I visited the brand today. They sell household goods online only, and want a dry robot vacuum cleaner that finds its way with a laser scanner (lidar), for homes with hard floors, rugs and stairs. They plan 200,000 a year. It is a mid-priced product and cost matters a great deal, but returns hurt them most, so it must survive parcel handling in its carton and a careless foot at home.

What they need:

- It fits under furniture that stands 110 mm off the floor, and can turn on the spot between chair legs 400 mm apart. Soft bristles may brush the legs.
- It weighs at most 3.6 kg empty.
- It crosses door sills of 15 mm, stops at stairs, and can tell a bump on the left from one on the right.
- Suction is 2000 Pa. It carries 200 g of dust in at least 0.4 litres.
- The user empties it without turning the robot over, and no dirt falls back out on the way to the waste bin.
- It cleans a hard floor for 60 minutes on one charge.
- The laser sees 5 m, sweeps the room at least five times a second, and is class 1.
- Starting it and sending it home must work without a phone.

It has to use the dock that they already sell. That has two sprung contacts 28 mm apart, centred 49 mm above the floor, which give 19 V and 1 A. Its infrared beacon runs at 38 kHz.

They don't want whole robots back for repair. Users should change brushes and filter themselves. For a dead battery, wheel drive or main brush drive, the brand will post the unit, and the user fits it with an ordinary screwdriver and no soldering.

The designer's answer:

**What the sill and the chair legs ask**

At the limit of 3.6 kg plus 0.2 kg of dust the robot weighs 37 N. If the two driven wheels bear it all, each takes 18.6 N. A 70 mm tyre that climbs a 15 mm sill has a lever of √(35² − 20²) = 28.7 mm, so it needs up to 0.54 N m. It meets the edge at 55 degrees from below its axle; a 50 mm tyre would meet it at 66 degrees and need more grip. I take 70 mm.

A D-shaped body reaches further into corners. But at 349 mm wide its corners lie 247 mm from the centre, so it needs 494 mm to turn. A round body with its wheels on the centre line turns within its own circle, so it is round.

**Bin in the middle, turret ahead of it**

The bin must lift out from above. A turret on the centre would stand over it, so the turret goes 54 mm forward and the bin sits between the wheels, under a lid. A drawer at the rear would need the place of the fan, which lies flat behind the bin. Battery and main board go in front.

The bin's top is at 77.5 mm, the deck's crown at 82 and the turret's top at 99.5.

The robot stands on two wheels and a caster 130 mm ahead of them, so its weight must stay ahead of the axle. Fan (0.13 kg × 127 mm) and dust (0.2 kg × 37 mm) pull back with 24 kg mm. The battery (0.205 kg × 79 mm) gives only 16. A sintered weight of about 165 g over the caster adds 20. That leaves 12 ahead; the other pieces aren't summed yet, and must be.

**Wheels on sprung arms**

Rigid wheels would lose the floor when the belly, 9.5 mm up, rides on a sill. Each wheel therefore swings on an arm and drops 27 mm. An extension spring pulls with 11.7 N on a 44.5 mm lever, which presses the tyre down with 11.7 × 44.5 / 62 = 8.4 N. The two springs carry 17 N of the robot's 31 N, so in normal running the body rests on the arms' upper stops.

A 385 brushed motor gives 0.008 N m. Three spur stages (48/12, 48/12, 43/12) make 57:1. At 90% a stage that is 0.33 N m, and 0.67 at the driver's 1.5 A limit, against the 0.54 needed. Two stages would need wheels of 91 teeth; at module 0.8 that is 73 mm, larger than the tyre. At peak the last mesh carries 0.67 / 0.0172 = 39 N, or about 38 MPa in the acetal teeth (4.3 mm wide, form factor 0.3). Acetal yields at about 65; fatigue is to be tested. Every mesh pairs acetal with nylon. The inner bronze bush lies in the tyre's middle plane, so the wheel doesn't overhang its bearings.

**From floor to filter**

A fixed roller would skate on hard floors or dig into rugs. This one, 38 mm across, hangs in a frame that floats from 1 degree down to 5 up on a pivot 62 mm ahead. Its 385 motor drives it through 7.5:1 with 0.048 N m, or 2.5 N at the bristle tips. Ball bearings carry both ends. A side brush at the front right reaches about 35 mm beyond the body.

A rubber bellows on the frame slides on the bin's 45 degree face. Behind the inlet a rubber flap falls shut when the air stops. Air leaves through a mesh and a pleated filter in the bin's door, crosses a foam seal, enters a bought 2000 Pa blower from below and leaves at the rear left.

**A laser head without wires**

At 360 rpm a slip ring would make 21,600 turns in an hour's cleaning. Instead two coils pass power across a gap, and data comes down the axis as light. The head turns on one thin ball bearing, driven by a round belt at 7.1:1, so its motor runs at about 2,550 rpm. A fixed cap on three posts takes knocks; the posts hide a little of the view.

**Bumps and edges**

The bumper covers the front half, slides 4 mm and can sway, so two levers with microswitches tell left from right. A stainless leaf spring returns it. Four infrared sensors look down at the front. The foremost lie 19 mm ahead of the caster roller's axle, which gives 65 ms at 0.29 m/s. Two more look down behind the wheels, 88 mm behind the axle and 125 mm out to each side. In reverse that gives 300 ms, and at a slant each still meets the edge before its wheel, which runs 115 mm out. A switch on each wheel's housing reports a dropped wheel.

**Mouldings for this volume**

At 200,000 a year nearly every plastic piece is injection moulded: ABS for skins (2 to 2.5 mm) and housings (2 mm), clear PC for the bin, glass-filled nylon for the lid's hinges. Deep walls have 0.6 degrees of draft, and most edges where the mould's halves shut on each other lean 3 degrees. Wheel axles and caster stem are cold headed, contacts and leaf spring stamped, flat foam seals die cut. Motors, blower, ranging head, battery, bearings and switches are bought.

**Power and leads**

Four 18650 cells give 14.4 V and 2.6 Ah. With every driver at its limit the robot draws 6.7 A, only 4% under the 7 A fuse, so its rating must be checked with a nearly flat pack. Harnesses follow the rim. Fan and lidar plugs have five poles and use different supply poles, so a swap does no harm.

**Building it, and mending it at home**

The cliff sensors are pushed into the chassis from below; weight, other sensors, fan, duct and boards go in from above. The upper shell, with lidar and button board, is held over it while its leads are plugged in; those of lidar and buttons have loops for 120 mm. Fourteen screws from below close the halves. Then come bumper, wheel modules, brush module, side motor, battery and bottom cover, and last the roller, caster, side brush, bin and lid.

The roller's guard opens by finger latches, the side brush has one screw and the filter's door has tabs. With the side brush off and the bottom cover's eight screws out, a wheel module has three screws and a plug, the brush module two and a plug, and the battery a plug.

**Against the brief**

- Height 110 mm: met, 99.5.
- Turning within 400 mm: met; the bumper's bead sweeps a circle of 356.
- Mass 3.6 kg: met on an estimate of 3.2; to be weighed.
- Sill of 15 mm: to be tested. Bumper and strip start at 16.8 mm and the torque suffices, but grip is unproven: square on, the edge asks for a friction of tan 55° = 1.4, more than plain rubber gives. Unless the tread's notches bite, they must be deeper or the tyre larger. A 20 mm sill hits the bumper.
- Stairs: to be tested, forward and in reverse. The robot reverses into its dock, and with sensors at the front alone it could back over an edge and fall on someone below. The two behind the wheels leave it 88 mm, or 300 ms at full speed, to stop. Before release they must be shown to stop it in reverse at a real stair, square on and at a slant.
- Left and right bumps: to be tested. At half travel the bumper sways by 0.7 degrees, which moves it back about 3.3 mm at one lever and 0.7 at the other; that only one switch trips is unproven. At full speed the 4 mm are used up in 14 ms, so near mapped walls the controller must slow the robot to 0.1 m/s, which gives 40 ms; that isn't in the model yet.
- 2000 Pa: not shown at the inlet, and to be tested. The blower is rated at just that, and filter and leaks take their part; the losses must be worked out, or a stronger blower chosen.
- 200 g in 0.4 litres: met on an estimate of 0.43 litres.
- Emptying from above: met. Dirt kept in by the flap: to be tested.
- 60 minutes: 37 Wh / 30 W gives 75, but the 30 W is an estimate, to be tested. At 3.7 A, reckoned for use with all drives loaded, it is only 42. If the draw averages above 37 W, the pack must grow or the fan slow down.
- Laser: met by the module's ratings, 6 m and class 1, and by six sweeps a second.
- Use without a phone: met, two buttons.
- Dock: met in sizes and ratings, with contacts at ±14 mm and 49 mm up, and receivers for 38 kHz in front. They don't see the dock while the robot reverses, so how well it lands on the contacts is to be tested.
- Repairs by the user: met.
- Parcel drops and a foot: to be tested. The carton isn't drawn yet, and the cap's posts must be worked out for a foot's load. The turret cap has no collision switch, so furniture between 82 and 99 mm high can wedge it. That stays open until the cap gets one.
- Cost: not costed.

design.py (build123d, millimetres) builds the pieces and their assembly, and ends with product, the parts list, where each made piece names the folder of its shop programs. Its other words: bodies: what moves as one, the first standing still; joins: how the copies of a body hold; joints: a tree, each at 0 in the pose drawn; after: joints that move first; stops: copies that meet at the end of a range; couples: gears, screws, belts and cables; followers: pushed along until they touch; rolls: how it runs on the floor; springs: their two ends; cables: drawn only; order: each copy with the way it comes from, and how far; show: about six seconds of the product at work; along: threaded on before the wire is fixed; bends: pressed aside as the other moves; limbs: a latch, tab or flap that bends as part of its piece; yearly: how many are made in a year; spec: the ratings, loads, sizes and flows of such a product; turn: leaves its place by turning; drives: what moves each axis; tools: tool points with their payload. Part 1 of 5:

FILE: design.py
"""Round lidar robot vacuum: x forward, y to its left, z up, the origin on the floor under the body's centre."""
import math

from build123d import *


def polar(radius, angle, centre=(0, 0)):
    return centre[0] + radius * math.cos(math.radians(angle)), centre[1] + radius * math.sin(math.radians(angle))


def both(*points):
    """Each point and its mirror image on the other side of the robot."""
    return [(x, side * y) for x, y in points for side in SIDES]


SIDES = LEFT, RIGHT = 1, -1

# Mouldings and their screws
WALL, SKIN = 2, 2.5  # inner walls, and the large outer mouldings
DRAFT = 0.6
SHUT_OFF = 3  # the lean of edges along which a mould's halves shut on each other
SHALLOW = 3  # walls no deeper than this go without draft
INSIDE_R, OUTSIDE_R, RIB_ROOT_R = WALL / 2, 1.5 * WALL, WALL / 4  # corners between walls, and the roots of ribs
GATE_WELL_D, GATE_NOTCH_W, GATE_SINK = 5.6, 2.8, 0.6  # a gate's vestige lies sunk under a hub's running face
PLAY = 0.2  # running fits between mouldings
GRIP, CRUSH, LEAD_IN = 0.08, 0.2, 0.3  # interference of plain seats and of crush ribs, and their chamfer
BOSS_D, PILOT_D, PILOT_DEPTH, CLEAR_D = 6.2, 2.3, 10.5, 3.2  # for 2.9 screws
SMALL_BOSS_D, SMALL_PILOT_D, SMALL_CLEAR_D = 5, 1.75, 2.5  # for 2.2 screws
BARB, HOOK_T, HOOK_W = 0.75, 1.4, 8  # snap hooks
HOOK_RAMP, CLIP_RAMP, LATCH_RAMP = 35, 50, 90  # the barbs' backs, from the way that they are pulled off

# Side wall, rim and deck
SIDE_Z, RIM_Z = 17, 80
SIDE_R, RIM_R, SIDE_WALL = 174.5, 173, SKIN
CHANNEL_Z = 76
CEILING_Z = CHANNEL_Z - SKIN
DECK_R, CROWN = 164, 2
SHELL_END_X, SHELL_RETURN_Y = -6, 167.5
SHELL_FRONT_R = 157
SEAM_X, SEAM_R, SEAM_CORNER, SEAM_GAP = 48, 50.5, 5, 0.6
SEAM_LEAN = 33  # the lid's edge swings clear of the front plate
BUTTONS = {"dock": (115, 17), "power": (140, 19.5)}  # x, diameter
BUTTON_TRAVEL, BUTTON_PLAY, BUTTON_STEM_D = 0.3, 0.3, 4  # the play is left at both ends of the travel
VENT_ROWS, VENT_Z, VENT_PITCH, VENT_H, VENT_SPANS = 5, 38, 5, 2.4, ((56, 82), (85, 111))
CONTACT_Y, CONTACT_Z, CONTACT_W, CONTACT_H, CONTACT_T = 14, 49, 16, 22, 0.4
CONTACT_X, CONTACT_TAB_W, CONTACT_REACH, CONTACT_FOLD = -174, 6, 4.2, 3
PLATE_CLIPS = [(88, 112, 90), (88, -112, -90), (148, 20, 0), (148, -20, 0)]  # x, y, the way the barb points
PLATE_CATCH_Z = 71
PLATE_FEET, PLATE_RIB_X, PLATE_RIB_SPANS = both((112, 70), (128, 22)), 64.5, ((44, 76.5), (97.5, 140))

# Lid hinge and catch
HINGE_X, HINGE_Y, HINGE_Z, LID_SWING = 56, 87, 74.4, 93
HINGE_W, HINGE_R, HINGE_T, HINGE_STUB_D, HINGE_STUB_L = 12, 10.8, 3.3, 3, 3
HINGE_SPOKE = 300  # two pegs at its end meet the deck from below, 4 degrees before the lid would touch the front plate
HINGE_SCREWS_X, HINGE_TAB_Z, HINGE_SLOT_X = (31, 38), 72.7, 26
CATCH, CATCH_D, CATCH_T, CATCH_Z = (-152, 0), 8, 2, (73.6, 75.8)  # the lid's two magnets and their undersides

# Bumper
BUMPER_X, BUMPER_END_X, BUMPER_TRAVEL = 1.5, 0.5, 4
BUMPER_FLANGE_R, BUMPER_CHAMFER = 160.5, 1.3
BEAD_Z, BEAD_H, BEAD_OUT, BEAD_ANGLE = 26.5, 6.5, 2.2, 66
WINDOW_W, WINDOW_H, WINDOW_Z = 51, 24, 50
PORT_X, PORT_Z, PORT_D, PORT_CHAMFER = 40, 42, 23, 2
STRIP_Z, STRIP_R, STRIP_SCREW_R, STRIP_ANGLES = 16.8, 165, 169, (9, 30, 50, 80)
STRIP_BOSS_Z, BUMPER_SLOPE, SUNK_HEAD_D = 26, 4, 3.8
FRONT_PEG, SIDE_PEG, PEG_D, BUMPER_SWAY = (155, 30), (35, 156), 4, 1.7  # the bumper's ends sway, so that one switch trips alone
REST_ANGLES = (-82, -40, 0, 40, 82)  # tabs of the shell on which the bumper slides
LEAF_X, LEAF_T, LEAF_W, LEAF_ROOT_Y, LEAF_TIP_Y, LEAF_BEND_R, LEAF_PRELOAD = 158.3, 0.25, 7, 33, 62, 1.8, 4
NOSE_Z, NOSE_SCREWS = 41, both((152, 27))
BUMP_Z, BUMP_PIVOT, BUMP_SCREWS, BUMP_SWITCH = 40, (128, 76), ((108, 52), (124, 50.5)), (111.5, 66)
BUMP_LEVER_T, BUMP_POST_D, BUMP_TIP_ANGLE, BUMP_SWING = 4.6, 5.4, 38, 10
BUMP_SPRING_Y, BUMP_SPRING_X, BUMP_SPRING_D, BUMP_SPRING_WIRE = 65, (129.5, 138.5), 4, 0.3

# Chassis and bottom cover
FLOOR_Z = 19  # underside
FLOOR_TOP = FLOOR_Z + SKIN
CHASSIS_X, CHASSIS_R, CHASSIS_REAR_R, CHASSIS_RIM_Z = -3, 165, 171.5, 30
CHASSIS_TOP = CEILING_Z - 0.5
TOWERS = both((141, 32), (86, 56), (-18, 155), (-58, 147), (-101, 106)) + [(-101, 45), (-101, -64), (-154, -50), (48, -65)]
FLOOR_RIBS = [((-166, -20), (-149, -17)), ((-150, -52), (-140, -56)), ((-136, -58), (-104, -64)), ((-137, -60), (-104, -103)), ((-101, -68), (-101, -102)), ((-101, 49), (-101, 102))]
FLOOR_RIBS += [rib for a, b in (((-79.5, 131.5), (-61, 144)), ((-54, 148), (-22, 154)), ((-70, 122), (-70, 100)), ((86, 52), (86, 37)), ((32, 14), (58, 14)), ((32, 43), (83, 58))) for rib in zip(both(a), both(b))]
RIB_T, RIB_Z = 1.6, 34
TOWER_D, TOWER_BORE, TOWER_Z = 11.4, 7.4, 60
COVER_Z, COVER_FLAT_R, COVER_R, COVER_EDGE_Z = 9.5, 153, 160, 16
COVER_TOP = COVER_Z + SKIN
RAMP_R, RAMP_Z, RAMP_SPANS = 163.5, 18.6, ((-7, 7), (27, 46), (-46, -27))  # tongues that carry the cover's ramp up behind the bumper strip
COVER_SCREWS = both((124, 60), (46, 26), (-70, 125), (-124, 74))
BAY_X, BAY_Y = (-90, 8), 98.6  # at the top
MOUTH_X, MOUTH_Y = (-54, 30.5), 97.6  # opening for the brush module
SHELF_Y, SHELF_Z, SHELF_LEDGE_X = 22, 54, 1
BATTERY_X, BATTERY_L, BATTERY_W, BATTERY_LEAD_Y = 79, 70, 38, -43  # four 18650 cells, two by two
NOOK_W, COUPLER_L, COUPLER_T = 18, 20, 6.4  # the battery's nook, and the in-line plugs that are reached from below
WHEEL_COUPLER, BATTERY_COUPLER_Z, HARNESS_HOLE = (68, 62), 32, (63, 45)
BRUSH_COUPLER, BRUSH_HOLE = (38.5, 8), (38.5, -8.5)
CLIFF_R, CLIFF_ANGLES, CLIFF_W, CLIFF_T, CLIFF_Z = 153, (21, 52, 125, -21, -52, -125), 18, 9, (14, 31)
WALL_SENSOR_Y, WALL_SENSOR_Z, WALL_SENSOR_SCREW = -152.5, 31, (22, -153)
SPEAKER_R, SPEAKER_ANGLE, SPEAKER_Z, SPEAKER_D, SPEAKER_H = 163, -150, 46, 28, 5
ANTENNA_R, ANTENNA_ANGLE, ANTENNA_Z = 163, -125, 54

# Caster and the weight over it
CASTER = (130, 0)
CASTER_WELL_R, CASTER_WELL_Z, CASTER_TRAIL = 22, 34, 6
CASTER_ROLLER_R, CASTER_ROLLER_W, CASTER_AXLE_D = 10, 18, 3
FORK_R, FORK_Z, SKID_Z = 20, (14, 30), 4
STEM_D, STEM_NECK_D, STEM_NECK_Z, STEM_TOP = 5, 4.1, (47, 49), 52  # the stem is fast in the fork, and turns in the chassis's socket
SOCKET_Z = CASTER_WELL_Z + WALL + 1  # the root of the socket's fingers
WEIGHT_Z, WEIGHT_T, WEIGHT_SCREWS = 37, 11, both((112, 35))

# Wheel modules; points are (x, z), y is the distance from the middle
WHEEL_R, WHEEL_W, TRACK, RIM_OF_HUB_R, TREADS = 35, 20, 230, 31, 24
AXLE, AXLE_D = (0, WHEEL_R), 5.95
HUB_SEAT_D, GEAR_SEAT_D = 5.4, 6.5  # the hub's knurl passes gear and bushes without touching
ARM_Y, ARM_SLOPE, ARM_PIVOT, ARM_DROP, PIVOT_D, PIVOT_BORE, PIVOT_TUBE_D = 126, 6, (62, 22), 25, 4, 6.8, 10.4
WHEEL_STAGES = ((0.8, 43, 12), (0.7, 48, 12), (0.5, 48, 12))  # module, wheel, pinion, from the axle to the motor
CASE_DEPTH, LOW_TIER, HIGH_TIER = 11.8, (2.3, 7), (7.3, 11.5)
GEAR_PIN_D, GEAR_PIN_L, GEAR_PIN_FLOOR = 2, 13.8, 0.7  # needle rollers, 0.2 shorter at the least, lie captive in blind holes
SLOW_PIN_L = 15.8  # the slow gear's pin bears most, and reaches into a boss behind the arm
PINION_W, PINION_SHIFT, BACKLASH = 4.4, 0.3, 0.16  # shift and backlash in modules
ARM_LUGS, MOTOR_TURN = ((0, 135), (1, -70), (-1, 86)), 110  # cover screws: gear and angle
FINGER, FINGER_D = (70, 66.5), 4
FINGER_T, FINGER_R, FINGER_ROOT, FINGER_ROOT_R = 3, 3.2, (64, 47), 8.5
ROOF_X, STOP_L, STOP_T = 29, 5, 2.5  # where the housing's roof begins ahead of the tyre, and the lower stop on it
BUSH_D, BUSH_L, AXLE_BOSS_L = 10, 6, 14
HOUSING_X, HOUSING_Y, HOUSING_NOOK = (-40, 76.5), (101, 144.5), (33.5, 75.5)  # the nook holds the motor
HOUSING_Z, NOOK_Z, WELL_GAP = (FLOOR_Z - WALL, 61.5), 56.8, 0.7
HOUSING_SCREWS = ((-48, 112), (10, 153), (84.5, 106))
SPRING_POST_X, SPRING_Y, SPRING_D, SPRING_WIRE = -14, 133, 7, 0.8
DROP_SWITCH_Y, WHEEL_LEAD = 114, (69.5, 82)
DROP_LIFT, DROP_SWING = 22, 20  # the long-stroke switch's lever
MOTOR_D, MOTOR_L, MOTOR_BOSS_D, MOTOR_SHAFT_D, MOTOR_SHAFT_L, MOTOR_SCREW, MOTOR_TAB = 27.7, 37.8, 10, 2.3, 11.3, 8, 9  # size 385
MOTOR_TAIL, MOTOR_FLAT = MOTOR_L + 2.5, 0.85  # the flat's distance from the shaft's axis
MOTOR_SEAT, MOTOR_THREAD, KNURL_GRIP = WALL + 0.4, 3.5, 0.06  # under the screws' heads, their holes' depth, and the fit on a knurled shaft

# Main brush; points are (x, z)
ROLLER, ROLLER_R, ROLLER_CORE_R, ROLLER_Y, SQUARE = (-20, 19), 19, 10, (-79, 71), 4.4
BRISTLE_T, WIPER_T, ROW_VEE, RAIL_R, RAIL_T = 3, 1.5, 3.8, 13.5, 1.4  # each strip stands in a channel between two rails
HOOD_R, HOOD_Z, HOOD_Y = 20.5, 8, (-95, 76)
BRUSH_PIVOT, BRUSH_ARM_Y, BRUSH_ARM_W, BRUSH_ARM_Z, BRUSH_STUB_D, BRUSH_FLOAT = (42, 15.7), 55, 4, (13, 18), 4, (-1, 5)
BRUSH_BLOCK_X, BRUSH_BLOCK_Y, BRUSH_BLOCK_W = 50, 49.8, 6
BRUSH_SLOPE, BRUSH_STAGES = 28, ((0.8, 28, 20), (0.5, 64, 12))
BRUSH_LUGS, BRUSH_END_SCREWS = ((0, 200), (1, 130), (-1, -45)), ((-27, 42.7), (-44.3, 10.7))
END_CAP_W, END_CAP_Y, CAP_GUIDE_Y, CORE_BORE, SQUARE_L = 13, (-88, -80), -84, 16.6, 5
CAP_NOSE_D, CAP_NOSE_L = 11.6, 3  # it runs inside the roller's end and keeps hair from the bearing
ROLLER_BEARING, CAP_BEARING, SEAT_BACK = (10, 19, 5), (4, 9, 4), 4.4  # 6800 and 684
GUARD_T, GUARD_HOOKS_Y, GUARD_CATCH_Z, GUARD_WINDOW = 2.5, (-68, 44), 16, 16.5
GUARD_HALF, GUARD_ARM_L, GUARD_LUGS_Y = 26.5, 24, (-84, 60)  # the rear latches spring on arms of that length
NOZZLE_X, NOZZLE_Y, NOZZLE_Z, BELLOWS_H, BELLOWS_PRESS = (-40, -29), 35, 39.5, 7.5, 1.2  # the rim slopes at 45 degrees through z at its middle
BELLOWS_T, BELLOWS_NECK, BELLOWS_FLARE = 0.9, 1.6, 8  # rubber of 40 Shore A; the lip encloses the bin's inlet over the whole float

# Side brush
SIDE_BRUSH, SIDE_ARM_ANGLES = (100, -89), (-21, 159)
SIDE_ARM = ((8, 7.5), (42, 3.6))  # radius and height of the arm's two ends
SIDE_TUFT = ((48, 4, 2.8, 3.4, 2.4), (54, 12, 1.9, 5, 2.2), (67, 31, 1, 12, 2))  # along, aside, height, width, thickness, as it lies pressed on the floor
TUFT_ROOT_R, TUFT_ROOT_D = 22, 2.2
SIDE_MOTOR_D, SIDE_MOTOR_EARS, SIDE_SQUARE, SIDE_HUB_Z = 30, (85, 0, -74), 5, (3, 9.5)
SIDE_HUB_D, SIDE_HUB_GAP = 22, 1  # the hub runs clear in its opening in the bottom cover
SIDE_PLUG_ANGLE, SIDE_PLUG_R, SIDE_PLUG_Z = -37, 17, 47.5  # the gearmotor goes in plugged, through a groove in its well

# Bin, fan and ducts
BIN_X, BIN_Y, BIN_TOP, BIN_WALL, BIN_CATCH_X = (-78.4, 5), 94.5, 77.5, 1.7, -64.5
BIN_HOLLOW_Y, BIN_HOLLOW_Z = 48, 62  # the sloping face runs on up to here, for the bellows to slide on
DOOR_GAP, DOOR_SEAL_T = 1, 1.5
FLAP_SPAN, FLAP_ROOT, FLAP_Y, FLAP_T, FLAP_SWING = (-12, 15), 9, 38, 0.5, 60  # along the slope; it is glued above its root
BIN_RIB_Y, BIN_SEAL_T = 62, 4  # two ribs of the bay press the bin on its seal
FILTER_Y, FILTER_Z, FILTER_T, DOOR_BACK_X = 69.5, (25.5, 72.5), 6, -86.8
FAN, FAN_Z, FAN_R, FAN_EYE_D = (-127, -14), (41, 59), 35, 30
FAN_SCREWS, FAN_OUTLET_X, FAN_OUTLET_Y = ((-101, -49), (-138, -57), (-106, 19)), (-164, -139), 28
INTAKE_Y, INTAKE_SILL, INTAKE_Z, FAN_SEAL_T = (-46, 18), 26, 37, 3
JOINT_SEAL_W, JOINT_SEAL_T, JOINT_GAP = 4, 2, 1.4  # foam between the intake cover's flanges and the bay's wall
DUCT_Y, DUCT_R, DUCT_Z, DUCT_SCREWS = 25, 168.3, 61, ((-143, 52), (-124, 96))

# Lidar
LIDAR = (54, 0)
TURRET_HOLE_R, CAP_FOOT_R, CAP_R, CAP_INNER_R, CAP_Z, CAP_CROWN = 41.5, 39.5, 38.5, 36, 98.5, 1
TURRET_HOLE_CHAMFER = 1.2
SLIT_Z, CAP_POST_W, REAR_POST_W, CAP_POST_ANGLE = (82, 90), 5, 7, 122
CAP_EARS, CAP_EAR_W = (15, 148, -110), 8
CAP_SCREWS = [polar(46.5, a) for a in CAP_EARS]
HEAD_R, HEAD_Z, BEAM_Z, LENSES = 33.5, 95.5, 86, ((-10, 6), (7, 10))  # lenses: y, diameter
LIDAR_R, LIDAR_Z, LIDAR_EARS = 42, 63, [polar(49.5, a) for a in (40, 135, -135, -40)]
LIDAR_MOTOR, LIDAR_MOTOR_SCREW = (0, 56), 11
BELT_HATCH, BELT_HATCH_D = (56, 56), 15  # the belt is changed from above, under the front plate
LIDAR_BEARING, LIDAR_BEARING_Z, TABLE_Z = (20, 32, 7), 66, 73.3  # 6804
BELT_D, BELT_Z, TABLE_PITCH_R, PULLEY_PITCH_R = 1.5, 70, 34, 4.8
HEAD_SCREWS = [polar(23, a) for a in (75, 180, -75)]
ANGLE_RING_R, ANGLE_TEETH, FORK_ANGLE = 26, 15, 130
TOOTH_ANGLE, INDEX_ANGLE = 12, 6  # one narrow tooth marks zero
COIL_D = (10, 13, 14, 16.4)  # turning coil inside and outside, fixed coil inside and outside

# Circuit boards
BOARD_T, PLUG_PITCH, PLUG_L, PLUG_H = 1.6, 2, 9, 4.8  # JST PH
POWER_PITCH, POWER_PLUG_OUT, POWER_PEG, POWER_PEG_D = 3, 7, 4.6, 3  # Molex Micro-Fit 3.0 for the battery
MAIN_Z, MAIN_SCREWS = 55, both((127, 42), (87, 69)) + [(107, 84)]
MAIN_HALF = ((137, 10), (146, 10), (146, 25), (134, 25), (134, 39), (146, 39), (146, 46), (115, 100), (82, 100), (82, 64), (94, 64))
BUTTON_BOARD, BUTTON_BOARD_Z, BUTTON_SCREWS, TACT_H = (106, 146, -14, 14), 66, ((127.5, -8), (141, 9)), 5
LIDAR_BOARD, LIDAR_BOARD_Z, LIDAR_BOARD_SCREWS = (-24, 20, -22, 22), 58.4, ((-19, 17), (-19, -17), (12, -17))
SMALL_BOARD_Z = 58
GYRO_BOARD, GYRO_SCREWS = (13, 38, -66, -41), ((17, -45), (17, -62))
BIN_BOARD, BIN_BOARD_SCREWS = (10.5, 24, -97, -68), ((17, -93), (17, -72))
BIN_MAGNET = (-82.5, 66)  # y, z
ENCODER_D = 26
TACT_Z = BUTTON_BOARD_Z + BOARD_T
EDGE_ANGLE = 30  # the way that the main board's slanted edges face
FRONT_CLIFF_PLUG, BUMP_PLUG, SIDE_CLIFF_PLUG, REAR_CLIFF_PLUG = [polar(t, EDGE_ANGLE + 90, MAIN_HALF[6]) for t in (9, 21, 34, 47)]
# Sockets: board, x and y, the way the lead leaves (None: upright), poles
PLUGS = {
    "battery": ("main", (94, BATTERY_LEAD_Y), 180, 3), "gyro": ("main", (94, -18), 180, 4), "lidar": ("main", (117, 26), 90, 5), "roller": ("main", (94, 18), 180, 2),
    "dock": ("main", (137, 0), 0, 4), "charge": ("main", (90, 100), 90, 2), "fan": ("main", (105, 100), 90, 5),
    "speaker": ("main", (87, -100), -90, 2), "wall": ("main", (97, -100), -90, 4), "side brush": ("main", (107, -100), -90, 2),
    "left wheel": ("main", (89, 83), None, 6), "right wheel": ("main", (89, -83), None, 6), "buttons": ("main", (113, -20), -90, 4),
    **{f"{hand} {name}": ("main", (x, side * y), side * EDGE_ANGLE, poles) for hand, side in (("left", LEFT), ("right", RIGHT))
       for name, (x, y), poles in (("front cliff", FRONT_CLIFF_PLUG, 4), ("bump", BUMP_PLUG, 2), ("side cliff", SIDE_CLIFF_PLUG, 4), ("rear cliff", REAR_CLIFF_PLUG, 4))},
    "button board": ("button", (113, -14), -90, 4), "gyro board": ("gyro", (38, -47), 0, 4), "bin sensor": ("gyro", (31.7, -66), -90, 4), "bin board": ("bin", (24, -82.5), 0, 4),
    "lidar board": ("lidar", (LIDAR[0] + 20, 0), 0, 4), "lidar motor": ("lidar", (LIDAR[0] - 6, 22), 90, 2),
}
BOARD_FACES = {"main": (MAIN_Z + BOARD_T, 1), "button": (TACT_Z, 1), "gyro": (SMALL_BOARD_Z + BOARD_T, 1), "bin": (SMALL_BOARD_Z + BOARD_T, 1), "lidar": (LIDAR_BOARD_Z, -1)}
SWITCH_PITCH, SWITCH_T, SWITCH_HINGE, SWITCH_LIFT, SWITCH_SWING = 6.5, 5.8, (-5.4, 5.3), 12.5, 10.5  # subminiature microswitch, 13 x 6
SWITCH_BOSS_D, SWITCH_PILOT_D = 4.2, 1.45  # for a 1.8 screw


def train(start, slope, stages):
    """The centres of a gear train that runs in a line, from its output to its motor."""
    centres = [start]
    for module, wheel, pinion in stages:
        centres.append(polar(module * (wheel + pinion) / 2, slope, centres[-1]))
    return centres


def swung(point, pivot, angle):
    """Where a point gets to when it turns about a pivot."""
    dx, dy = point[0] - pivot[0], point[1] - pivot[1]
    return polar(math.hypot(dx, dy), math.degrees(math.atan2(dy, dx)) + angle, pivot)


def side_r(z):
    """Outer radius of the side wall, which leans in towards the rim."""
    return SIDE_R + (RIM_R - SIDE_R) * (z - SIDE_Z) / (RIM_Z - SIDE_Z)


def deck_z(x, y=0):
    return RIM_Z + CROWN * (1 - (x * x + y * y) / DECK_R**2)


def lean(height):
    """What the draft takes off one side over that height."""
    return height * math.tan(math.radians(DRAFT))


def shifted(points, by):
    return [(x + by[0], y + by[1]) for x, y in points]


WHEEL_TRAIN = train(AXLE, ARM_SLOPE, WHEEL_STAGES)
BRUSH_TRAIN = train(ROLLER, BRUSH_SLOPE, BRUSH_STAGES)
DROP_STOP_X = swung(FINGER, ARM_PIVOT, ARM_DROP)[0] - FINGER_D / 2
DROP_SWITCH_X = DROP_STOP_X - 6.5  # the switch trips between 7.3 and 8.3, and bottoms at 5.8
SLOW_PIN_FLOOR = GEAR_PIN_FLOOR + GEAR_PIN_L - SLOW_PIN_L
HINGE_PEG = polar(HINGE_R + HINGE_T / 2, HINGE_SPOKE)
HINGE_STOP_Z = HINGE_Z + swung(HINGE_PEG, (0, 0), -LID_SWING)[1] + HINGE_T / 2
BUMPER_YAW = round(math.degrees(BUMPER_TRAVEL / 2 / SIDE_PEG[1]), 1)
SPRING_X = SPRING_POST_X + FINGER_D / 2, FINGER[0] - FINGER_D / 2
STRIP_SCREWS = [polar(STRIP_SCREW_R, side * a, (BUMPER_X, 0)) for a in STRIP_ANGLES for side in SIDES]
SIDE_MOTOR_SCREWS = [polar(SIDE_MOTOR_D / 2 + 5, a, SIDE_BRUSH) for a in SIDE_MOTOR_EARS]
BUMP_LEVER_Z = BUMP_Z + WALL + PLAY + BUMP_LEVER_T / 2
BUMP_TIP = polar(side_r(BUMP_LEVER_Z + BUMP_LEVER_T / 2) - SIDE_WALL - 2, BUMP_TIP_ANGLE, (BUMPER_X, 0))
LEAF_Z = NOSE_Z - LEAF_T - LEAF_BEND_R - 0.9  # the wings' upper edge
LEAF_TIP_X = BUMPER_X + math.sqrt((side_r(LEAF_Z) - SIDE_WALL) ** 2 - LEAF_TIP_Y**2)
LEAF_CHORD = math.dist((LEAF_X + LEAF_BEND_R, LEAF_ROOT_Y), (LEAF_TIP_X, LEAF_TIP_Y))
LEAF_SLANT = math.degrees(math.acos((LEAF_TIP_Y - LEAF_ROOT_Y) / LEAF_CHORD) + math.asin(LEAF_BEND_R / LEAF_CHORD))
LEAF_REACH = math.sqrt(LEAF_CHORD**2 - LEAF_BEND_R**2)
CONTACT_BLANK_REACH = CONTACT_REACH + CONTACT_FOLD - 1.5 * CONTACT_T * (2 - math.pi / 2) - CONTACT_T / 2
NOZZLE_RIM = Plane(origin=(sum(NOZZLE_X) / 2, 0, NOZZLE_Z), x_dir=(1, 0, 1), z_dir=(-1, 0, 1))
BIN_SLOPE = sum(NOZZLE_X) / 2 - NOZZLE_Z - BELLOWS_H * math.sqrt(2)  # x - z on the bin's sloping face
DOOR_PLACE = Pos(BIN_X[0], 0, sum(FILTER_Z) / 2) * Rot(0, -DRAFT, 0) * Pos(-BIN_X[0], 0, -sum(FILTER_Z) / 2)  # it leans as the bay's wall does, so that the seal is pressed evenly
FLAP_PLANE = NOZZLE_RIM.offset(BELLOWS_H + BIN_WALL)
BAY_BACK = Plane(Pos(BAY_X[0] - 2.2, 0, FLOOR_TOP) * Rot(0, DRAFT, 0) * Plane.YZ.location)  # the outside of the bay's rear wall
DUCT_MOUTH = Plane(origin=(0, DUCT_Y, DUCT_Z), z_dir=(0, *polar(1, -SHUT_OFF)))  # the mould shuts on this end of the duct
WHEEL_Z = TRACK / 2 - WHEEL_W / 2 - ARM_Y, TRACK / 2 + WHEEL_W / 2 - ARM_Y  # along the axle, from the arm
ARM_PLANE = Plane.XZ.offset(ARM_Y)
BRUSH_CASE_PLANE = Plane.XZ.offset(HOOD_Y[1])
ON_Z = (Align.CENTER, Align.CENTER, Align.MIN)


# Sketches and features that many pieces share

def oblong(x0, x1, y0, y1, r=0):
    with BuildSketch() as sketch:
        with Locations(((x0 + x1) / 2, (y0 + y1) / 2)):
            Rectangle(abs(x1 - x0), abs(y1 - y0))
        if r:
            fillet(sketch.vertices(), r)
    return sketch.sketch


def circles(d, points=((0, 0),)):
    with BuildSketch() as sketch:
        with Locations(*points):
            Circle(d / 2)
    return sketch.sketch


def outline(points, r=0):
    points = list(points)
    clockwise = sum(a[0] * b[1] - a[1] * b[0] for a, b in zip(points, points[1:] + points[:1])) < 0
    with BuildSketch() as sketch:
        Polygon(*(points[::-1] if clockwise else points), align=None)
        if r:
            fillet(sketch.vertices(), r)
    return sketch.sketch


def sector(inner, outer, start, end, centre=(0, 0)):
    angles = start, (start + end) / 2, end
    with BuildSketch() as sketch:
        with BuildLine():
            ThreePointArc(*[polar(outer, a, centre) for a in angles])
            Line(polar(outer, end, centre), polar(inner, end, centre))
            ThreePointArc(*[polar(inner, a, centre) for a in angles[::-1]])
            Line(polar(inner, start, centre), polar(outer, start, centre))
        make_face()
    return sketch.sketch


def wrap(*rounds):
    """The outline of a band drawn tight round circles (centre, radius), given anticlockwise."""
    normals = []
    for (a, ra), (b, rb) in zip(rounds, rounds[1:] + rounds[:1]):
        normals.append(math.degrees(math.atan2(b[1] - a[1], b[0] - a[0]) - math.acos((ra - rb) / math.dist(a, b))))
    with BuildSketch() as sketch:
        with BuildLine():
            for k, (centre, r) in enumerate(rounds):
                turn, (ahead, ahead_r) = (normals[k] - normals[k - 1]) % 360, rounds[(k + 1) % len(rounds)]
                ThreePointArc(*[polar(r, normals[k - 1] + turn * f, centre) for f in (0, 0.5, 1)])
                Line(polar(r, normals[k], centre), polar(ahead_r, normals[k], ahead))
        make_face()
    return sketch.sketch


def bar(a, b, width):
    return wrap((a, width / 2), (b, width / 2))


def cove(wall, floor):
    """The section of an inside radius on a floor, against a wall that stands further out."""
    way = math.copysign(1, wall)
    centre = wall - way * INSIDE_R, floor + INSIDE_R
    return oblong(centre[0], wall + way * PLAY, floor - PLAY, centre[1]) - circles(2 * INSIDE_R, [centre])


def radial(sketch, radius, angle):
    """A sketch set out from the centre, its x pointing outward."""
    return Rot(0, 0, angle) * Pos(radius, 0) * sketch


def pad(sketches, start, end, draft=DRAFT, plane=Plane.XY, mode=Mode.ADD):
    """Extrudes sketches from one level to another; a deep one narrows on its way by the draft."""
    way = plane.z_dir * (end - start)
    faces = [f for s in (sketches if isinstance(sketches, list) else [sketches]) for f in (plane.offset(start) * s).faces()]
    faces = [f if f.normal_at().dot(way) > 0 else -f for f in faces]
    return extrude(faces, way.length, taper=draft if way.length > SHALLOW + 0.01 else 0, mode=mode)


def pocket(sketches, start, end, draft=DRAFT, plane=Plane.XY):
    return pad(sketches, start, end, draft, plane, Mode.SUBTRACT)


def corners(body, inside=True, level=None, plane=Plane.XY):
    """The sharp edges of a body's inside or outside corners: all of them, or those that lie at one level."""
    sides = {}
    for face in body.faces():
        for edge in face.edges():
            sides.setdefault(edge, []).append(face)
    at_level = lambda edge: level is None or all(abs(plane.to_local_coords(edge @ t).Z - level) < 0.001 for t in (0, 0.4, 1))
    hollow = lambda edge: sides[edge][-1].normal_at(edge @ 0.5).cross(sides[edge][0].normal_at(edge @ 0.5)).dot(edge % 0.5)
    return ShapeList(edge for edge in sides if at_level(edge) and (hollow(edge) if inside else -hollow(edge)) > 0.3)


def tub(sketches, start, end, radius=INSIDE_R, plane=Plane.XY, mode=Mode.SUBTRACT):
    """A pocket whose floor meets its walls in a radius; added, a pad with a rounded top edge."""
    with BuildPart(mode=Mode.PRIVATE) as block:
        pad(sketches, start, end, plane=plane)
        if radius:
            fillet(corners(block, False, end, plane), radius)
    add(block.part, mode=mode)


def turned(points, mode=Mode.ADD, at=(0, 0)):
    """Revolves a profile of (radius, z) about an upright axis."""
    return revolve(Pos(*at) * (Plane.XZ * outline(points)), Axis((*at, 0), (0, 0, 1)), mode=mode)


def bosses(points, root, tip, d=BOSS_D, pilot=PILOT_D, depth=None, plane=Plane.XY):
    """Screw bosses with a pilot hole from the tip."""
    pad(circles(d + 2 * lean(abs(tip - root)), points), root, tip, plane=plane)
    pocket(circles(pilot, points), tip, tip - math.copysign(depth, tip - root) if depth else root, plane=plane)


def seat(d, mouth, floor, at=(0, 0), plane=Plane.XY):
    """A bore that grips with a straight land at its floor, and opens to a lead-in at its mouth."""
    way, r, open_r = math.copysign(1, floor - mouth), d / 2, d / 2 + lean(abs(floor - mouth) - SHALLOW)
    profile = [(0, mouth), (open_r + LEAD_IN, mouth), (open_r, mouth + way * LEAD_IN), (r, floor - way * SHALLOW), (r, floor), (0, floor)]
    place = plane.location * Pos(*at)
    revolve(place * (Plane.XZ * outline(profile)), place.z_axis, mode=Mode.SUBTRACT)


def crush_ribs(inner, outer, at=(0, 0)):
    half = math.degrees(max(0.5, inner / 17) / inner)
    return [sector(inner, outer, a - half, a + half, at) for a in range(30, 360, 60)]


def ribbed_seat(d, mouth, floor, at=(0, 0), plane=Plane.XY, rib=0.25, set_back=0, corner=0):
    """A drafted bore that grips a bush or a bearing with six ribs; each has a lead-in, and a straight land at the floor."""
    way, r, place = math.copysign(1, floor - mouth), d / 2, plane.location * Pos(*at)
    tub(circles(d + 2 * rib, [at]), mouth, floor, corner, plane)
    start, edge = mouth + way * set_back, 0.15 if set_back else 0.5
    pad(crush_ribs(r, r + 0.6, at), floor, start, 0, plane)
    knee = start + way * 0.5
    lead_in = outline([(0, start), (r + edge, start), (r + lean(abs(floor - knee) - SHALLOW), knee), (r - lean(SHALLOW), floor), (0, floor)])
    revolve(place * (Plane.XZ * lead_in), place.z_axis, mode=Mode.SUBTRACT)


def spigot(d, root, tip):
    """A journal that grips with a straight land at its root, and narrows to a lead-in at its tip."""
    way, r, tip_r = math.copysign(1, tip - root), d / 2, d / 2 - lean(abs(tip - root) - SHALLOW)
    turned([(0, root), (r, root), (r, root + way * SHALLOW), (tip_r, tip - way * LEAD_IN), (tip_r - LEAD_IN, tip), (0, tip)])


def side_view(plane):
    """The plane through another one's x and z axes."""
    return Plane(plane.origin, plane.x_dir, -plane.y_dir)


def hook(root, catch, plane=Plane.XY, back=HOOK_RAMP, tab=0):
    """A snap hook that stands on the plane's origin, its barb pointing to -x; a finger lifts it by the tab."""
    with BuildPart(mode=Mode.PRIVATE) as beam:
        pad(oblong(-BARB - 0.1, HOOK_T + 0.1, -HOOK_W / 2, HOOK_W / 2), root, catch + 3.8, plane=plane)
        ramp = outline([(-BARB - 0.3, catch + 0.6), (0.3, catch + 3.9), (-BARB - 0.3, catch + 3.9)])
        pocket(ramp, -HOOK_W, HOOK_W, 0, side_view(plane))
        if tab:
            pad(oblong(0.3, HOOK_T + 0.5, -HOOK_W / 2, HOOK_W / 2), root, catch + tab, plane=plane)
        add(hook_taper(root, catch, plane), mode=Mode.INTERSECT)
    add(beam.part)
    add(hook_window(root, catch, plane, back), mode=Mode.SUBTRACT)


def hook_taper(root, catch, plane):
    """A hook's sides, and the back of the room under its barb, lean: the mould shuts there."""
    return pad(oblong(-BARB - 0.75, HOOK_W / 2, -HOOK_W / 2, HOOK_W / 2), root, catch + HOOK_W, SHUT_OFF, plane, Mode.PRIVATE)


def hook_window(root, catch, plane, back=HOOK_RAMP):
    """The room under a hook's barb, which is reached through the wall that it stands on; its roof is the ramp that lets go."""
    roof = [(x, catch - (x + 0.2) / math.tan(math.radians(back))) for x in (-2, 1)]
    with BuildPart(mode=Mode.PRIVATE) as room:
        pad(oblong(-BARB - 0.8, lean(catch - root + SHALLOW), -HOOK_W / 2 - 0.3, HOOK_W / 2 + 0.3), root - SHALLOW, catch + 2.5, plane=plane)
        pocket(outline([*roof, (1, catch + 4), (-2, catch + 4)]), -HOOK_W, HOOK_W, 0, side_view(plane))
    return room.part


def teeth(module, count, shift=0, turn=0):
    """An involute spur gear of 20 degrees pressure angle with a tooth on the x axis, turned by that many pitches."""
    pressure, pitch_r = math.radians(20), module * count / 2
    base, root, tip = pitch_r * math.cos(pressure), pitch_r + module * (shift - 1.25), pitch_r + module * (shift + 0.95)
    half = (math.pi / 2 + 2 * shift * math.tan(pressure) - BACKLASH / 2) / count + math.tan(pressure) - pressure
    radii = max(base, root), (max(base, root) + 2 * tip) / 3 - module / 2, tip
    rolls = [math.acos(min(base / r, 1)) for r in radii]
    flank = [(r, math.degrees(half - math.tan(a) + a)) for r, a in zip(radii, rolls)]
    with BuildSketch() as sketch:
        with BuildLine():
            for k in range(count):
                mid, foot = 360 * (k + turn) / count, flank[0][1]
                ThreePointArc(*[polar(r, mid - a) for r, a in flank])
                Line(polar(tip, mid - flank[2][1]), polar(tip, mid + flank[2][1]))
                ThreePointArc(*[polar(r, mid + a) for r, a in flank[::-1]])
                gap = [polar(radii[0], mid + foot), polar(radii[0], mid + 360 / count - foot)]
                if root < base:
                    ThreePointArc(gap[0], polar(root, mid + 180 / count), gap[1])
                else:
                    Line(*gap)
        make_face()
    return sketch.sketch


def other_hand(part):
    with BuildPart() as twin:
        mirror(part, Plane.XZ)
    return twin.part


# The skin

def crown(above, below):
    """A layer of the crowned deck, between two depths under its top face."""
    with BuildSketch(Plane.XZ) as profile:
        with BuildLine():
            for depth in (above, below):
                ThreePointArc(*[(r, deck_z(r) - depth) for r in (0, DECK_R / 2, DECK_R)])
            for r in (0, DECK_R):
                Line((r, deck_z(r) - above), (r, deck_z(r) - below))
        make_face()
    return profile.sketch


def ahead_of_seam(gap, mode):
    """All that lies ahead of the cross seam, which swings round behind the turret."""
    with BuildSketch(Plane.XY.offset(RIM_Z + CROWN / 2)) as side:
        add(oblong(SEAM_X - gap, 2 * DECK_R, -2 * DECK_R, 2 * DECK_R))
        with Locations(LIDAR):
            Circle(SEAM_R + gap)
        fillet([v for v in side.vertices() if abs(v.X - SEAM_X + gap) < 0.01 and abs(v.Y) < DECK_R], SEAM_CORNER - gap)
    way = Vector(math.tan(math.radians(SEAM_LEAN)), 0, 1)
    extrude(Pos(way * -8) * side.sketch, 12 * way.length, dir=way.normalized(), mode=mode)


def make_lid():
    with BuildPart() as lid:
        revolve(crown(0, SKIN), Axis.Z)
        ahead_of_seam(SEAM_GAP, Mode.SUBTRACT)
        pad(sector(DECK_R - 3.6, DECK_R - 2.2, 82, 278), RIM_Z - 1, CHANNEL_Z)  # the lip that it shuts on
        screws = both(*[(x, HINGE_Y) for x in HINGE_SCREWS_X])
        bosses(screws, RIM_Z, HINGE_TAB_Z, SMALL_BOSS_D, SMALL_PILOT_D, 6.9)
        pad(circles(CATCH_D + 3, [CATCH]), RIM_Z - 1, CHANNEL_Z + 0.3)
        pocket(circles(CATCH_D + 0.15, [CATCH]), CHANNEL_Z + 0.3, CATCH_Z[1] + CATCH_T)
    return lid.part


def clip_plane(x, y, angle):
    return Plane((x, y, 0), (*polar(1, angle), 0), (0, 0, 1))


def clip_notch(clip, reach=BARB + 1):
    """The room over a clip's barb; its floor is the ramp that lets go."""
    low = PLATE_CATCH_Z - (BARB + 0.2) / math.tan(math.radians(CLIP_RAMP))
    section = outline([(0, PLATE_CATCH_Z), (BARB + 0.2, low), (reach, low), (reach, CHANNEL_Z), (0, CHANNEL_Z)])
    return pad(section, -HOOK_W, HOOK_W, 0, side_view(clip_plane(*clip)), Mode.PRIVATE)


def make_front_plate():
    with BuildPart() as plate:
        revolve(crown(0, WALL), Axis.Z)
        ahead_of_seam(0, Mode.INTERSECT)
        holes = [circles(2 * TURRET_HOLE_R, [LIDAR])] + [circles(d + 2 * PLAY + 0.2, [(x, 0)]) for x, d in BUTTONS.values()]
        pocket(holes, CHANNEL_Z, RIM_Z + 2 * CROWN, 0)
        low = deck_z(LIDAR[0], TURRET_HOLE_R) - TURRET_HOLE_CHAMFER  # the hole's edge is bevelled, parallel to the deck
        with Locations(Pos(*LIDAR, low - 0.5) * Rot(0, math.degrees(2 * CROWN * LIDAR[0] / DECK_R**2), 0)):
            Cone(TURRET_HOLE_R - 0.5, TURRET_HOLE_R + 3.5, 4, align=ON_Z, mode=Mode.SUBTRACT)
        pad(circles(3, PLATE_FEET), RIM_Z - 0.3, CHANNEL_Z)
        keepers = [oblong(SEAM_X + 0.5, HINGE_X + 16, y - 0.8, y + 0.8) for y in hinge_stubs()]
        pad(keepers, RIM_Z, CHANNEL_Z)  # these close the hinge's bearings
        ribs = [oblong(PLATE_RIB_X - 0.6, PLATE_RIB_X + 0.6, side * a, side * b) for a, b in PLATE_RIB_SPANS for side in SIDES]
        pad(ribs, RIM_Z, CHANNEL_Z)  # these back the plate where the lid lands if it is forced past its stop
        for clip in PLATE_CLIPS:
            leg = oblong(-HOOK_T, BARB + 0.1, -HOOK_W / 2, HOOK_W / 2)
            pad(leg, deck_z(*clip[:2]) - 1, PLATE_CATCH_Z - 3.3, plane=clip_plane(*clip))
            add(clip_notch(clip), mode=Mode.SUBTRACT)
            ramp = outline([(-0.2, PLATE_CATCH_Z - 3.4), (2, PLATE_CATCH_Z - 3.4), (2, PLATE_CATCH_Z - 1.1), (BARB + 0.1, PLATE_CATCH_Z - 1.1)])
            pocket(ramp, -HOOK_W, HOOK_W, 0, side_view(clip_plane(*clip)))
    return plate.part


def hinge_stubs():
    return [side * HINGE_Y + end * (HINGE_W + HINGE_STUB_L) / 2 for side in SIDES for end in SIDES]


def make_lid_hinge():
    """A swan neck round the front plate's edge, with stubs on the pivot, which is the z axis, and stop pegs at the spoke's end."""
    tab_z = HINGE_TAB_Z - HINGE_Z
    with BuildPart() as hinge:
        with BuildSketch(mode=Mode.PRIVATE) as neck:
            add(sector(HINGE_R, HINGE_R + HINGE_T, 190, HINGE_SPOKE))
            add(bar((0, 0), HINGE_PEG, HINGE_T + 0.3))
            add(oblong(HINGE_SCREWS_X[0] - HINGE_X - 3, -HINGE_R - 0.1, tab_z - HINGE_T, tab_z))
        for side in SIDES:
            pad(neck.sketch, 0, side * HINGE_W / 2)
            pad([circles(HINGE_STUB_D), circles(HINGE_T, [HINGE_PEG])], side * HINGE_W / 2, side * (HINGE_W / 2 + HINGE_STUB_L))
        pocket(circles(SMALL_CLEAR_D, [(x - HINGE_X, 0) for x in HINGE_SCREWS_X]), -tab_z, HINGE_T - tab_z, 0, Plane.XZ)
    return hinge.part


def button(x, d):
    """It rests on its switch's plunger."""
    top, under, low = deck_z(x) + 0.2, deck_z(x + d / 2 + 1.2) - WALL - BUTTON_PLAY, CHANNEL_Z + BUTTON_TRAVEL + BUTTON_PLAY
    with BuildPart() as cap:
        pad(circles(d), low, top)
        fillet(cap.edges().group_by(Axis.Z)[-1], 0.5)
        pad(circles(d + 2.4), under, low)  # the flange keeps it in, and takes a foot's weight off the board
        pocket(circles(d - 3), low, top - 1.6)
        pad(circles(BUTTON_STEM_D), top - 1.6, BUTTON_BOARD_Z + BOARD_T + TACT_H)
        pocket(circles(1.6), BUTTON_BOARD_Z + BOARD_T + TACT_H, top - 1.6)
    return cap.part


def make_dock_button():
    return button(*BUTTONS["dock"])


def make_power_button():
    return button(*BUTTONS["power"])


def cap_slits(reach):
    """The three windows between the cap's posts, each with the way that its slide draws."""
    post = polar(CAP_R - 1, CAP_POST_ANGLE)
    rear_x, rear_y = post[0] + REAR_POST_W / 2, post[1] - REAR_POST_W / 3
    flank = [(CAP_INNER_R - 6, CAP_POST_W / 2), (reach, CAP_POST_W / 2), (reach, reach), (rear_x - reach / 8, reach), (rear_x + 1, post[1] - 8)]
    rear = [(post[0] + 2, rear_y - 0.5), (-reach, rear_y + reach / 20), (-reach, -rear_y - reach / 20), (post[0] + 2, 0.5 - rear_y)]
    return [(outline(flank), "+Y"), (outline([(x, -y) for x, y in flank]), "-Y"), (outline(rear), "-X")]


def slit_band(reach):
    """The windows' height, which opens outward."""
    flare = 0.04 * reach
    return [(0, SLIT_Z[0] + 1.5), (reach, SLIT_Z[0] + 1.5 - flare), (reach, SLIT_Z[1] - 1.5 + flare), (0, SLIT_Z[1] - 1.5)]


def slit(sketch, reach):
    with BuildPart() as window:
        turned(slit_band(2 * reach))
        pad(sketch, CEILING_Z, CAP_Z, 0, mode=Mode.INTERSECT)
    return window.part


def closed_cap():
    edge = CAP_R - 0.8
    with BuildPart() as cap:
        with BuildSketch(Plane.XZ) as profile:
            with BuildLine():
                Polyline((edge, CAP_Z), (CAP_R, SLIT_Z[0] + 1), (CAP_FOOT_R, SLIT_Z[0] - 1), (CAP_FOOT_R + 0.1, CHANNEL_Z), (CAP_INNER_R, CHANNEL_Z), (CAP_INNER_R - 0.6, CAP_Z - WALL))
                Polyline((CAP_INNER_R - 0.6, CAP_Z - WALL), (CAP_INNER_R / 3, CAP_Z - WALL + CAP_CROWN), (0, CAP_Z - WALL + CAP_CROWN), (0, CAP_Z + CAP_CROWN))
                TangentArc((0, CAP_Z + CAP_CROWN), (edge, CAP_Z), tangent=(1, 0))
            make_face()
            fillet(profile.vertices().sort_by_distance((edge, CAP_Z, 0))[0], 2.2)
            fillet(profile.vertices().sort_by_distance((CAP_INNER_R, CAP_Z - WALL, 0))[0], INSIDE_R)
        revolve(axis=Axis.Z)
        pad([bar(p, polar(CAP_FOOT_R + 1.5, a), CAP_EAR_W) for p, a in zip(CAP_SCREWS, CAP_EARS)], CHANNEL_Z, CHANNEL_Z + 1.4)
        pocket(circles(SMALL_CLEAR_D, CAP_SCREWS), CHANNEL_Z, CHANNEL_Z + WALL)
    return cap.part


def make_turret_cap():
    with BuildPart() as cap:
        add(closed_cap())
        add([slit(sketch, 2 * CAP_R) for sketch, _ in cap_slits(2 * CAP_R)], mode=Mode.SUBTRACT)
    return cap.part


def vents():
    rows = [VENT_Z + k * VENT_PITCH for k in range(VENT_ROWS)]
    return [oblong(side * a, side * b, z - VENT_H / 2, z + VENT_H / 2, 0.8) for z in rows for a, b in VENT_SPANS for side in SIDES]

def contact_slots():
    levels = [CONTACT_Z + end * (CONTACT_H / 2 - 0.4) for end in SIDES]
    return [oblong(y - CONTACT_TAB_W / 2 - 0.2, y + CONTACT_TAB_W / 2 + 0.2, z - 0.7, z + 0.7) for y in (CONTACT_Y, -CONTACT_Y) for z in levels]


def hinge_slots(grow=0):
    """The deck's openings for the hinges: a slot for the neck, and a wider end through which the stop pegs go in."""
    peg_x, peg_r = HINGE_X + HINGE_PEG[0], HINGE_T / 2 + 0.5
    neck, pegs = HINGE_W / 2 + 2 * PLAY + grow, HINGE_W / 2 + HINGE_STUB_L + 2 * PLAY + grow
    wide_x = HINGE_X - 3.5 if grow else peg_x - peg_r
    slot = outline([(HINGE_SLOT_X - grow, -neck), (wide_x, -neck), (wide_x, -pegs), (peg_x + peg_r + grow, -pegs), (peg_x + peg_r + grow, pegs), (wide_x, pegs), (wide_x, neck), (HINGE_SLOT_X - grow, neck)])
    return [Pos(0, side * HINGE_Y) * slot for side in SIDES]


def clip_slot():
    return oblong(-HOOK_T - BARB - 0.3, 0.05, -HOOK_W / 2 - 0.3, HOOK_W / 2 + 0.3)


def between_returns():
    """The way between the returns at the side wall's two ends, at their feet."""
    return oblong(SHELL_END_X - 14, SHELL_END_X + 26, -SHELL_RETURN_Y, SHELL_RETURN_Y)


def make_upper_shell():
    inner = lambda z: side_r(z) - SIDE_WALL
    with BuildPart() as shell:
        # rear wall, rim and deck
        turned([(0, CEILING_Z), (inner(CEILING_Z), CEILING_Z), (inner(SIDE_Z), SIDE_Z), (SIDE_R, SIDE_Z), (RIM_R, RIM_Z), (RIM_R - WALL, RIM_Z), (RIM_R - WALL - 0.3, CHANNEL_Z), (0, CHANNEL_Z)])
        fillet(corners(shell, level=CEILING_Z), SKIN / 2)
        pad([oblong(SHELL_END_X - 2.6, SHELL_END_X + 2, side * SHELL_FRONT_R, side * (RIM_R - 0.3)) for side in SIDES], CEILING_Z, SIDE_Z)
        pocket(between_returns(), SIDE_Z, CEILING_Z, SHUT_OFF)
        pocket(oblong(SHELL_END_X, 2 * SIDE_R, -2 * SIDE_R, 2 * SIDE_R), RIM_Z, SIDE_Z)
        pad(circles(2 * SHELL_FRONT_R), CEILING_Z, CHANNEL_Z)
        pad([radial(oblong(-5, 10, -6, 6, 2), SHELL_FRONT_R, a) for a in REST_ANGLES], CEILING_Z, CEILING_Z - WALL)
        pad([radial(oblong(7, 9, -3, 3), SHELL_FRONT_R, a) for a in (REST_ANGLES[0], REST_ANGLES[-1])], CEILING_Z - WALL, TOWER_Z)  # these keep the harnesses off the bumper
        pad(circles(CATCH_D + 3, [CATCH]), CEILING_Z, CATCH_Z[0] - 1.4)
        pocket(circles(CATCH_D + 0.3, [CATCH]), CHANNEL_Z, CATCH_Z[0])
        # grilles and the seats of the charging contacts
        seats = [oblong(y - CONTACT_W / 2 - 1, y + CONTACT_W / 2 + 1, CONTACT_Z - CONTACT_H / 2 - 2, CONTACT_Z + CONTACT_H / 2 + 2, 1.5) for y in (CONTACT_Y, -CONTACT_Y)]
        pad(seats, CONTACT_X + 2.2, CONTACT_X, plane=Plane.YZ)
        pocket(vents(), -SIDE_R + 6, -SIDE_R + 48, plane=Plane.YZ)
        pocket(contact_slots(), CONTACT_X, CONTACT_X + 6, plane=Plane.YZ)
        # hinge slots with their bearings; the collar round each is the lid's stop
        reach = HINGE_W / 2 + HINGE_STUB_L + 2 * PLAY
        pad(hinge_slots(WALL), CEILING_Z, HINGE_STOP_Z)
        pocket(hinge_slots(), CHANNEL_Z, HINGE_STOP_Z)
        for side in SIDES:
            pocket(bar((HINGE_X, HINGE_Z), (HINGE_X, RIM_Z), HINGE_STUB_D + PLAY), side * HINGE_Y - reach, side * HINGE_Y + reach, 0, Plane.XZ)
        # openings
        pocket([oblong(*BAY_X, -BAY_Y, BAY_Y, 3), circles(2 * CAP_INNER_R + 2, [LIDAR]), circles(BELT_HATCH_D, [BELT_HATCH])], CHANNEL_Z, CEILING_Z)
        pocket(circles(BUTTON_STEM_D + PLAY, [(x, 0) for x, _ in BUTTONS.values()]), CHANNEL_Z, CEILING_Z)
        for clip in PLATE_CLIPS:
            pad(oblong(0.05, 1.6, -HOOK_W / 2, HOOK_W / 2), CEILING_Z, PLATE_CATCH_Z, plane=clip_plane(*clip))
            pocket(clip_slot(), CHANNEL_Z, CEILING_Z, plane=clip_plane(*clip))
        # screw bosses
        bosses(TOWERS, CEILING_Z, TOWER_Z)
        bosses(shifted(LIDAR_EARS, LIDAR), CEILING_Z, LIDAR_Z + WALL)
        bosses(BUTTON_SCREWS, CEILING_Z, BUTTON_BOARD_Z + BOARD_T, SMALL_BOSS_D, SMALL_PILOT_D)
        pad(circles(SMALL_BOSS_D, shifted(CAP_SCREWS, LIDAR)), CEILING_Z, CEILING_Z - 5.5)
        pocket(circles(SMALL_PILOT_D, shifted(CAP_SCREWS, LIDAR)), CHANNEL_Z, CEILING_Z - 4)
    return shell.part


def bumper_r(z):
    """The bumper is widest at its bead, where the mould parts."""
    return side_r(z) if z >= BEAD_Z else side_r(BEAD_Z) - lean(BEAD_Z - z) * 2


def bumper_room():
    """The room inside the bumper between its screw bosses and its flange, as (radius, z); floor and ceiling open inward."""
    slope, inner = math.tan(math.radians(BUMPER_SLOPE)), BUMPER_FLANGE_R - 5
    low, high = side_r(STRIP_BOSS_Z) - SIDE_WALL, side_r(CEILING_Z) - SIDE_WALL
    floor, ceiling = STRIP_BOSS_Z - (low - inner) * slope, CEILING_Z + (high - inner) * slope
    return [(0, floor), (inner, floor), (low, STRIP_BOSS_Z), (high, CEILING_Z), (inner, ceiling), (0, ceiling)]


def bumper_layer(outer, inner):
    """A layer that follows the bumper's wall, between two depths under its outer face."""
    return [(side_r(z) - depth, z) for z, depth in ((BEAD_Z, outer), (RIM_Z, outer), (RIM_Z, inner), (BEAD_Z, inner))]


def window_outline(grow=0):
    reach = (WINDOW_W - WINDOW_H) / 2
    return bar((-reach, WINDOW_Z), (reach, WINDOW_Z), WINDOW_H + 2 * grow)


def port_cutter(reach=12):
    """The side port, bored along y and chamfered square to the wall."""
    angle = -math.degrees(math.acos((PORT_X - BUMPER_X) / side_r(PORT_Z)))
    mouth = Plane((*polar(side_r(PORT_Z), angle, (BUMPER_X, 0)), PORT_Z), z_dir=(*polar(1, angle), 0))
    with BuildPart() as port:
        pad(circles(PORT_D + 2 * lean(reach), [(PORT_X, PORT_Z)]), -mouth.origin.Y + reach, -mouth.origin.Y - 7, plane=Plane.XZ)
        with Locations(mouth.offset(-PORT_CHAMFER - 1.5)):
            Cone(PORT_D / 2 - 1.5, PORT_D / 2 + PORT_CHAMFER + 1, PORT_CHAMFER + 2.5, align=ON_Z)
    return port.part


def make_bumper():
    inner, centre = lambda z: side_r(z) - SIDE_WALL, (BUMPER_X, 0)
    axis, bead_r = Axis((*centre, 0), (0, 0, 1)), bumper_r(BEAD_Z) - 0.5
    with BuildPart() as bumper:
        turned([(inner(SIDE_Z), SIDE_Z), (bumper_r(SIDE_Z) - BUMPER_CHAMFER, SIDE_Z), (bumper_r(SIDE_Z), SIDE_Z + BUMPER_CHAMFER), (bumper_r(BEAD_Z), BEAD_Z), (RIM_R, RIM_Z), (RIM_R - WALL, RIM_Z),
                (RIM_R - WALL - 0.3, CHANNEL_Z), (BUMPER_FLANGE_R, CHANNEL_Z), (BUMPER_FLANGE_R, CEILING_Z), (inner(CEILING_Z), CEILING_Z)], at=centre)
        room = turned(bumper_room(), Mode.SUBTRACT, centre)
        fillet(corners(bumper, level=CEILING_Z), INSIDE_R)
        ribs = [radial(bar((0, 0), (1.8, 0), SMALL_BOSS_D), STRIP_SCREW_R, side * a) for a in STRIP_ANGLES for side in SIDES]
        add(pad([Pos(*centre) * rib for rib in ribs], STRIP_BOSS_Z + 1, STRIP_Z + WALL, mode=Mode.PRIVATE) - room)
        pocket(circles(SMALL_PILOT_D, STRIP_SCREWS), STRIP_Z + WALL, STRIP_Z + WALL + 5.5)
        split(bisect_by=Plane.YZ.offset(BUMPER_END_X))
        # the low bead, with its rounded ends
        with BuildSketch(Plane.XZ) as bead:
            with BuildLine():
                ThreePointArc((bead_r, BEAD_Z - BEAD_H / 2), (bead_r + BEAD_OUT + 0.5, BEAD_Z), (bead_r, BEAD_Z + BEAD_H / 2))
                Line((bead_r, BEAD_Z + BEAD_H / 2), (bead_r, BEAD_Z - BEAD_H / 2))
            make_face()
        revolve(Pos(*centre) * Rot(0, 0, -BEAD_ANGLE) * bead.sketch, axis, 2 * BEAD_ANGLE)
        half = split(bead.sketch, Plane.XY.offset(BEAD_Z), mode=Mode.PRIVATE)
        for side in SIDES:
            end = Pos(*centre) * Rot(0, 0, side * BEAD_ANGLE)
            revolve(end * half, Axis((*centre, BEAD_Z), (*polar(-side, side * BEAD_ANGLE), 0)), 180)
        pocket(window_outline(0.15), SIDE_R + 6, SIDE_R - 8, plane=Plane.YZ)
        add(port_cutter(), mode=Mode.SUBTRACT)
    return bumper.part


def bumper_patch(sketch, outer, inner, plane):
    with BuildPart() as patch:
        turned(bumper_layer(outer, inner), at=(BUMPER_X, 0))
        pad(sketch, SIDE_R - 30, SIDE_R + 10, 0, plane, Mode.INTERSECT)
    return patch.part


def make_front_window():
    with BuildPart() as window:
        add(bumper_patch(window_outline(), 0, SIDE_WALL, Plane.YZ))
        add(bumper_patch(window_outline(2), SIDE_WALL, SIDE_WALL + 1.2, Plane.YZ))  # welding flange
        add(bumper_patch(window_outline(-2), WALL, 2 * SIDE_WALL, Plane.YZ), mode=Mode.SUBTRACT)
    return window.part


def make_side_lens():
    """A dark cup behind the side port."""
    centre, floor = [(PORT_X, PORT_Z)], -WALL_SENSOR_Y + 6
    with BuildPart() as lens:
        pad(circles(PORT_D + 2.6, centre), SIDE_R, floor, plane=Plane.XZ)
        turned(bumper_layer(-20, SIDE_WALL + 0.6), Mode.SUBTRACT, (BUMPER_X, 0))
        add(bumper_patch(circles(PORT_D + 6, centre), SIDE_WALL, SIDE_WALL + 1.2, Plane.XZ))  # welding flange
        pocket(circles(PORT_D - 0.4, centre), SIDE_R, floor + 1.4, plane=Plane.XZ)
    return lens.part


def make_bumper_strip():
    with BuildPart() as strip:
        with BuildSketch(Plane.XY.offset(STRIP_Z)):
            add(sector(STRIP_R, side_r(STRIP_Z + WALL) - SIDE_WALL - PLAY, -88, 88, (BUMPER_X, 0)))
            for pegs, sway in ((both(FRONT_PEG), PLAY), (both(SIDE_PEG), BUMPER_SWAY)):
                slots = [oblong(x - PEG_D / 2, x + BUMPER_TRAVEL + PEG_D / 2, y - PEG_D / 2 - sway, y + PEG_D / 2 + sway, 1.9) for x, y in pegs]
                add([oblong(x - 5, x + BUMPER_TRAVEL + 6, y - 5 - sway, y + 5 + sway, 3) for x, y in pegs])
                add(slots, mode=Mode.SUBTRACT)  # their ends are the bumper's stops
            with Locations(*STRIP_SCREWS):
                Circle(SMALL_CLEAR_D / 2, mode=Mode.SUBTRACT)
        extrude(amount=WALL)
        with Locations(*[(x, y, STRIP_Z) for x, y in STRIP_SCREWS]):
            Cone(SUNK_HEAD_D / 2 + 0.3, 1, SUNK_HEAD_D / 2 - 0.7, align=ON_Z, mode=Mode.SUBTRACT)  # the heads lie under the face that slides over sills
    return strip.part


def contact(folded):
    """A charging plate with two tabs that pass through the wall and are bent over behind it."""
    t, top = CONTACT_T, CONTACT_H / 2
    reach = CONTACT_REACH if folded else CONTACT_BLANK_REACH
    with BuildPart() as plate:
        with BuildSketch(Plane.XZ):
            add(outline([(-t, 0), (0, 0), (0, top - 2 * t), (-t, top - 2 * t)]))
            add(sector(t, 2 * t, 90, 180, (t, top - 2 * t)))
            add(oblong(t, reach - 2 * t * folded, top - t, top))
            if folded:
                add(sector(t, 2 * t, 0, 90, (reach - 2 * t, top - 2 * t)))
                add(oblong(reach - t, reach, top - t / 2 - CONTACT_FOLD - t / 2, top - 2 * t))
            mirror(about=Plane.XZ)
        extrude(amount=CONTACT_TAB_W / 2, both=True)
        pad(oblong(-CONTACT_W / 2, CONTACT_W / 2, -top + 3 * t, top - 3 * t, 1.5), -t, 0, plane=Plane.YZ)
    return plate.part


def make_charging_contact():
    return contact(True)


def make_bumper_spring():
    """A leaf with two wings; its foot lies under the nose block."""
    t, r, top = LEAF_T, LEAF_BEND_R, NOSE_Z
    root = (LEAF_X + r, LEAF_ROOT_Y)  # centre of the bend at a wing's root
    with BuildPart() as leaf:
        with BuildSketch(Plane.XY.offset(LEAF_Z - LEAF_W)):
            add(oblong(LEAF_X - t, LEAF_X, 0, LEAF_ROOT_Y))
            add(sector(r, r + t, 180 - LEAF_SLANT, 180, root))
            add(Pos(*root) * Rot(0, 0, -LEAF_SLANT) * oblong(-r - t, -r, 0, LEAF_REACH))
            mirror(about=Plane.XZ)
        extrude(amount=LEAF_W)
        foot_y, corner = NOSE_SCREWS[0][1] + 4, (LEAF_X - t - r, top - t - r)
        with BuildSketch(Plane.XZ):
            add(oblong(LEAF_X - t, LEAF_X, LEAF_Z, corner[1]))
            add(sector(r, r + t, 0, 90, corner))
            add(oblong(NOSE_SCREWS[0][0] - 4, corner[0], top - t, top))
        extrude(amount=foot_y, both=True)
        pocket(circles(CLEAR_D, NOSE_SCREWS), top, top - 1)
    return leaf.part
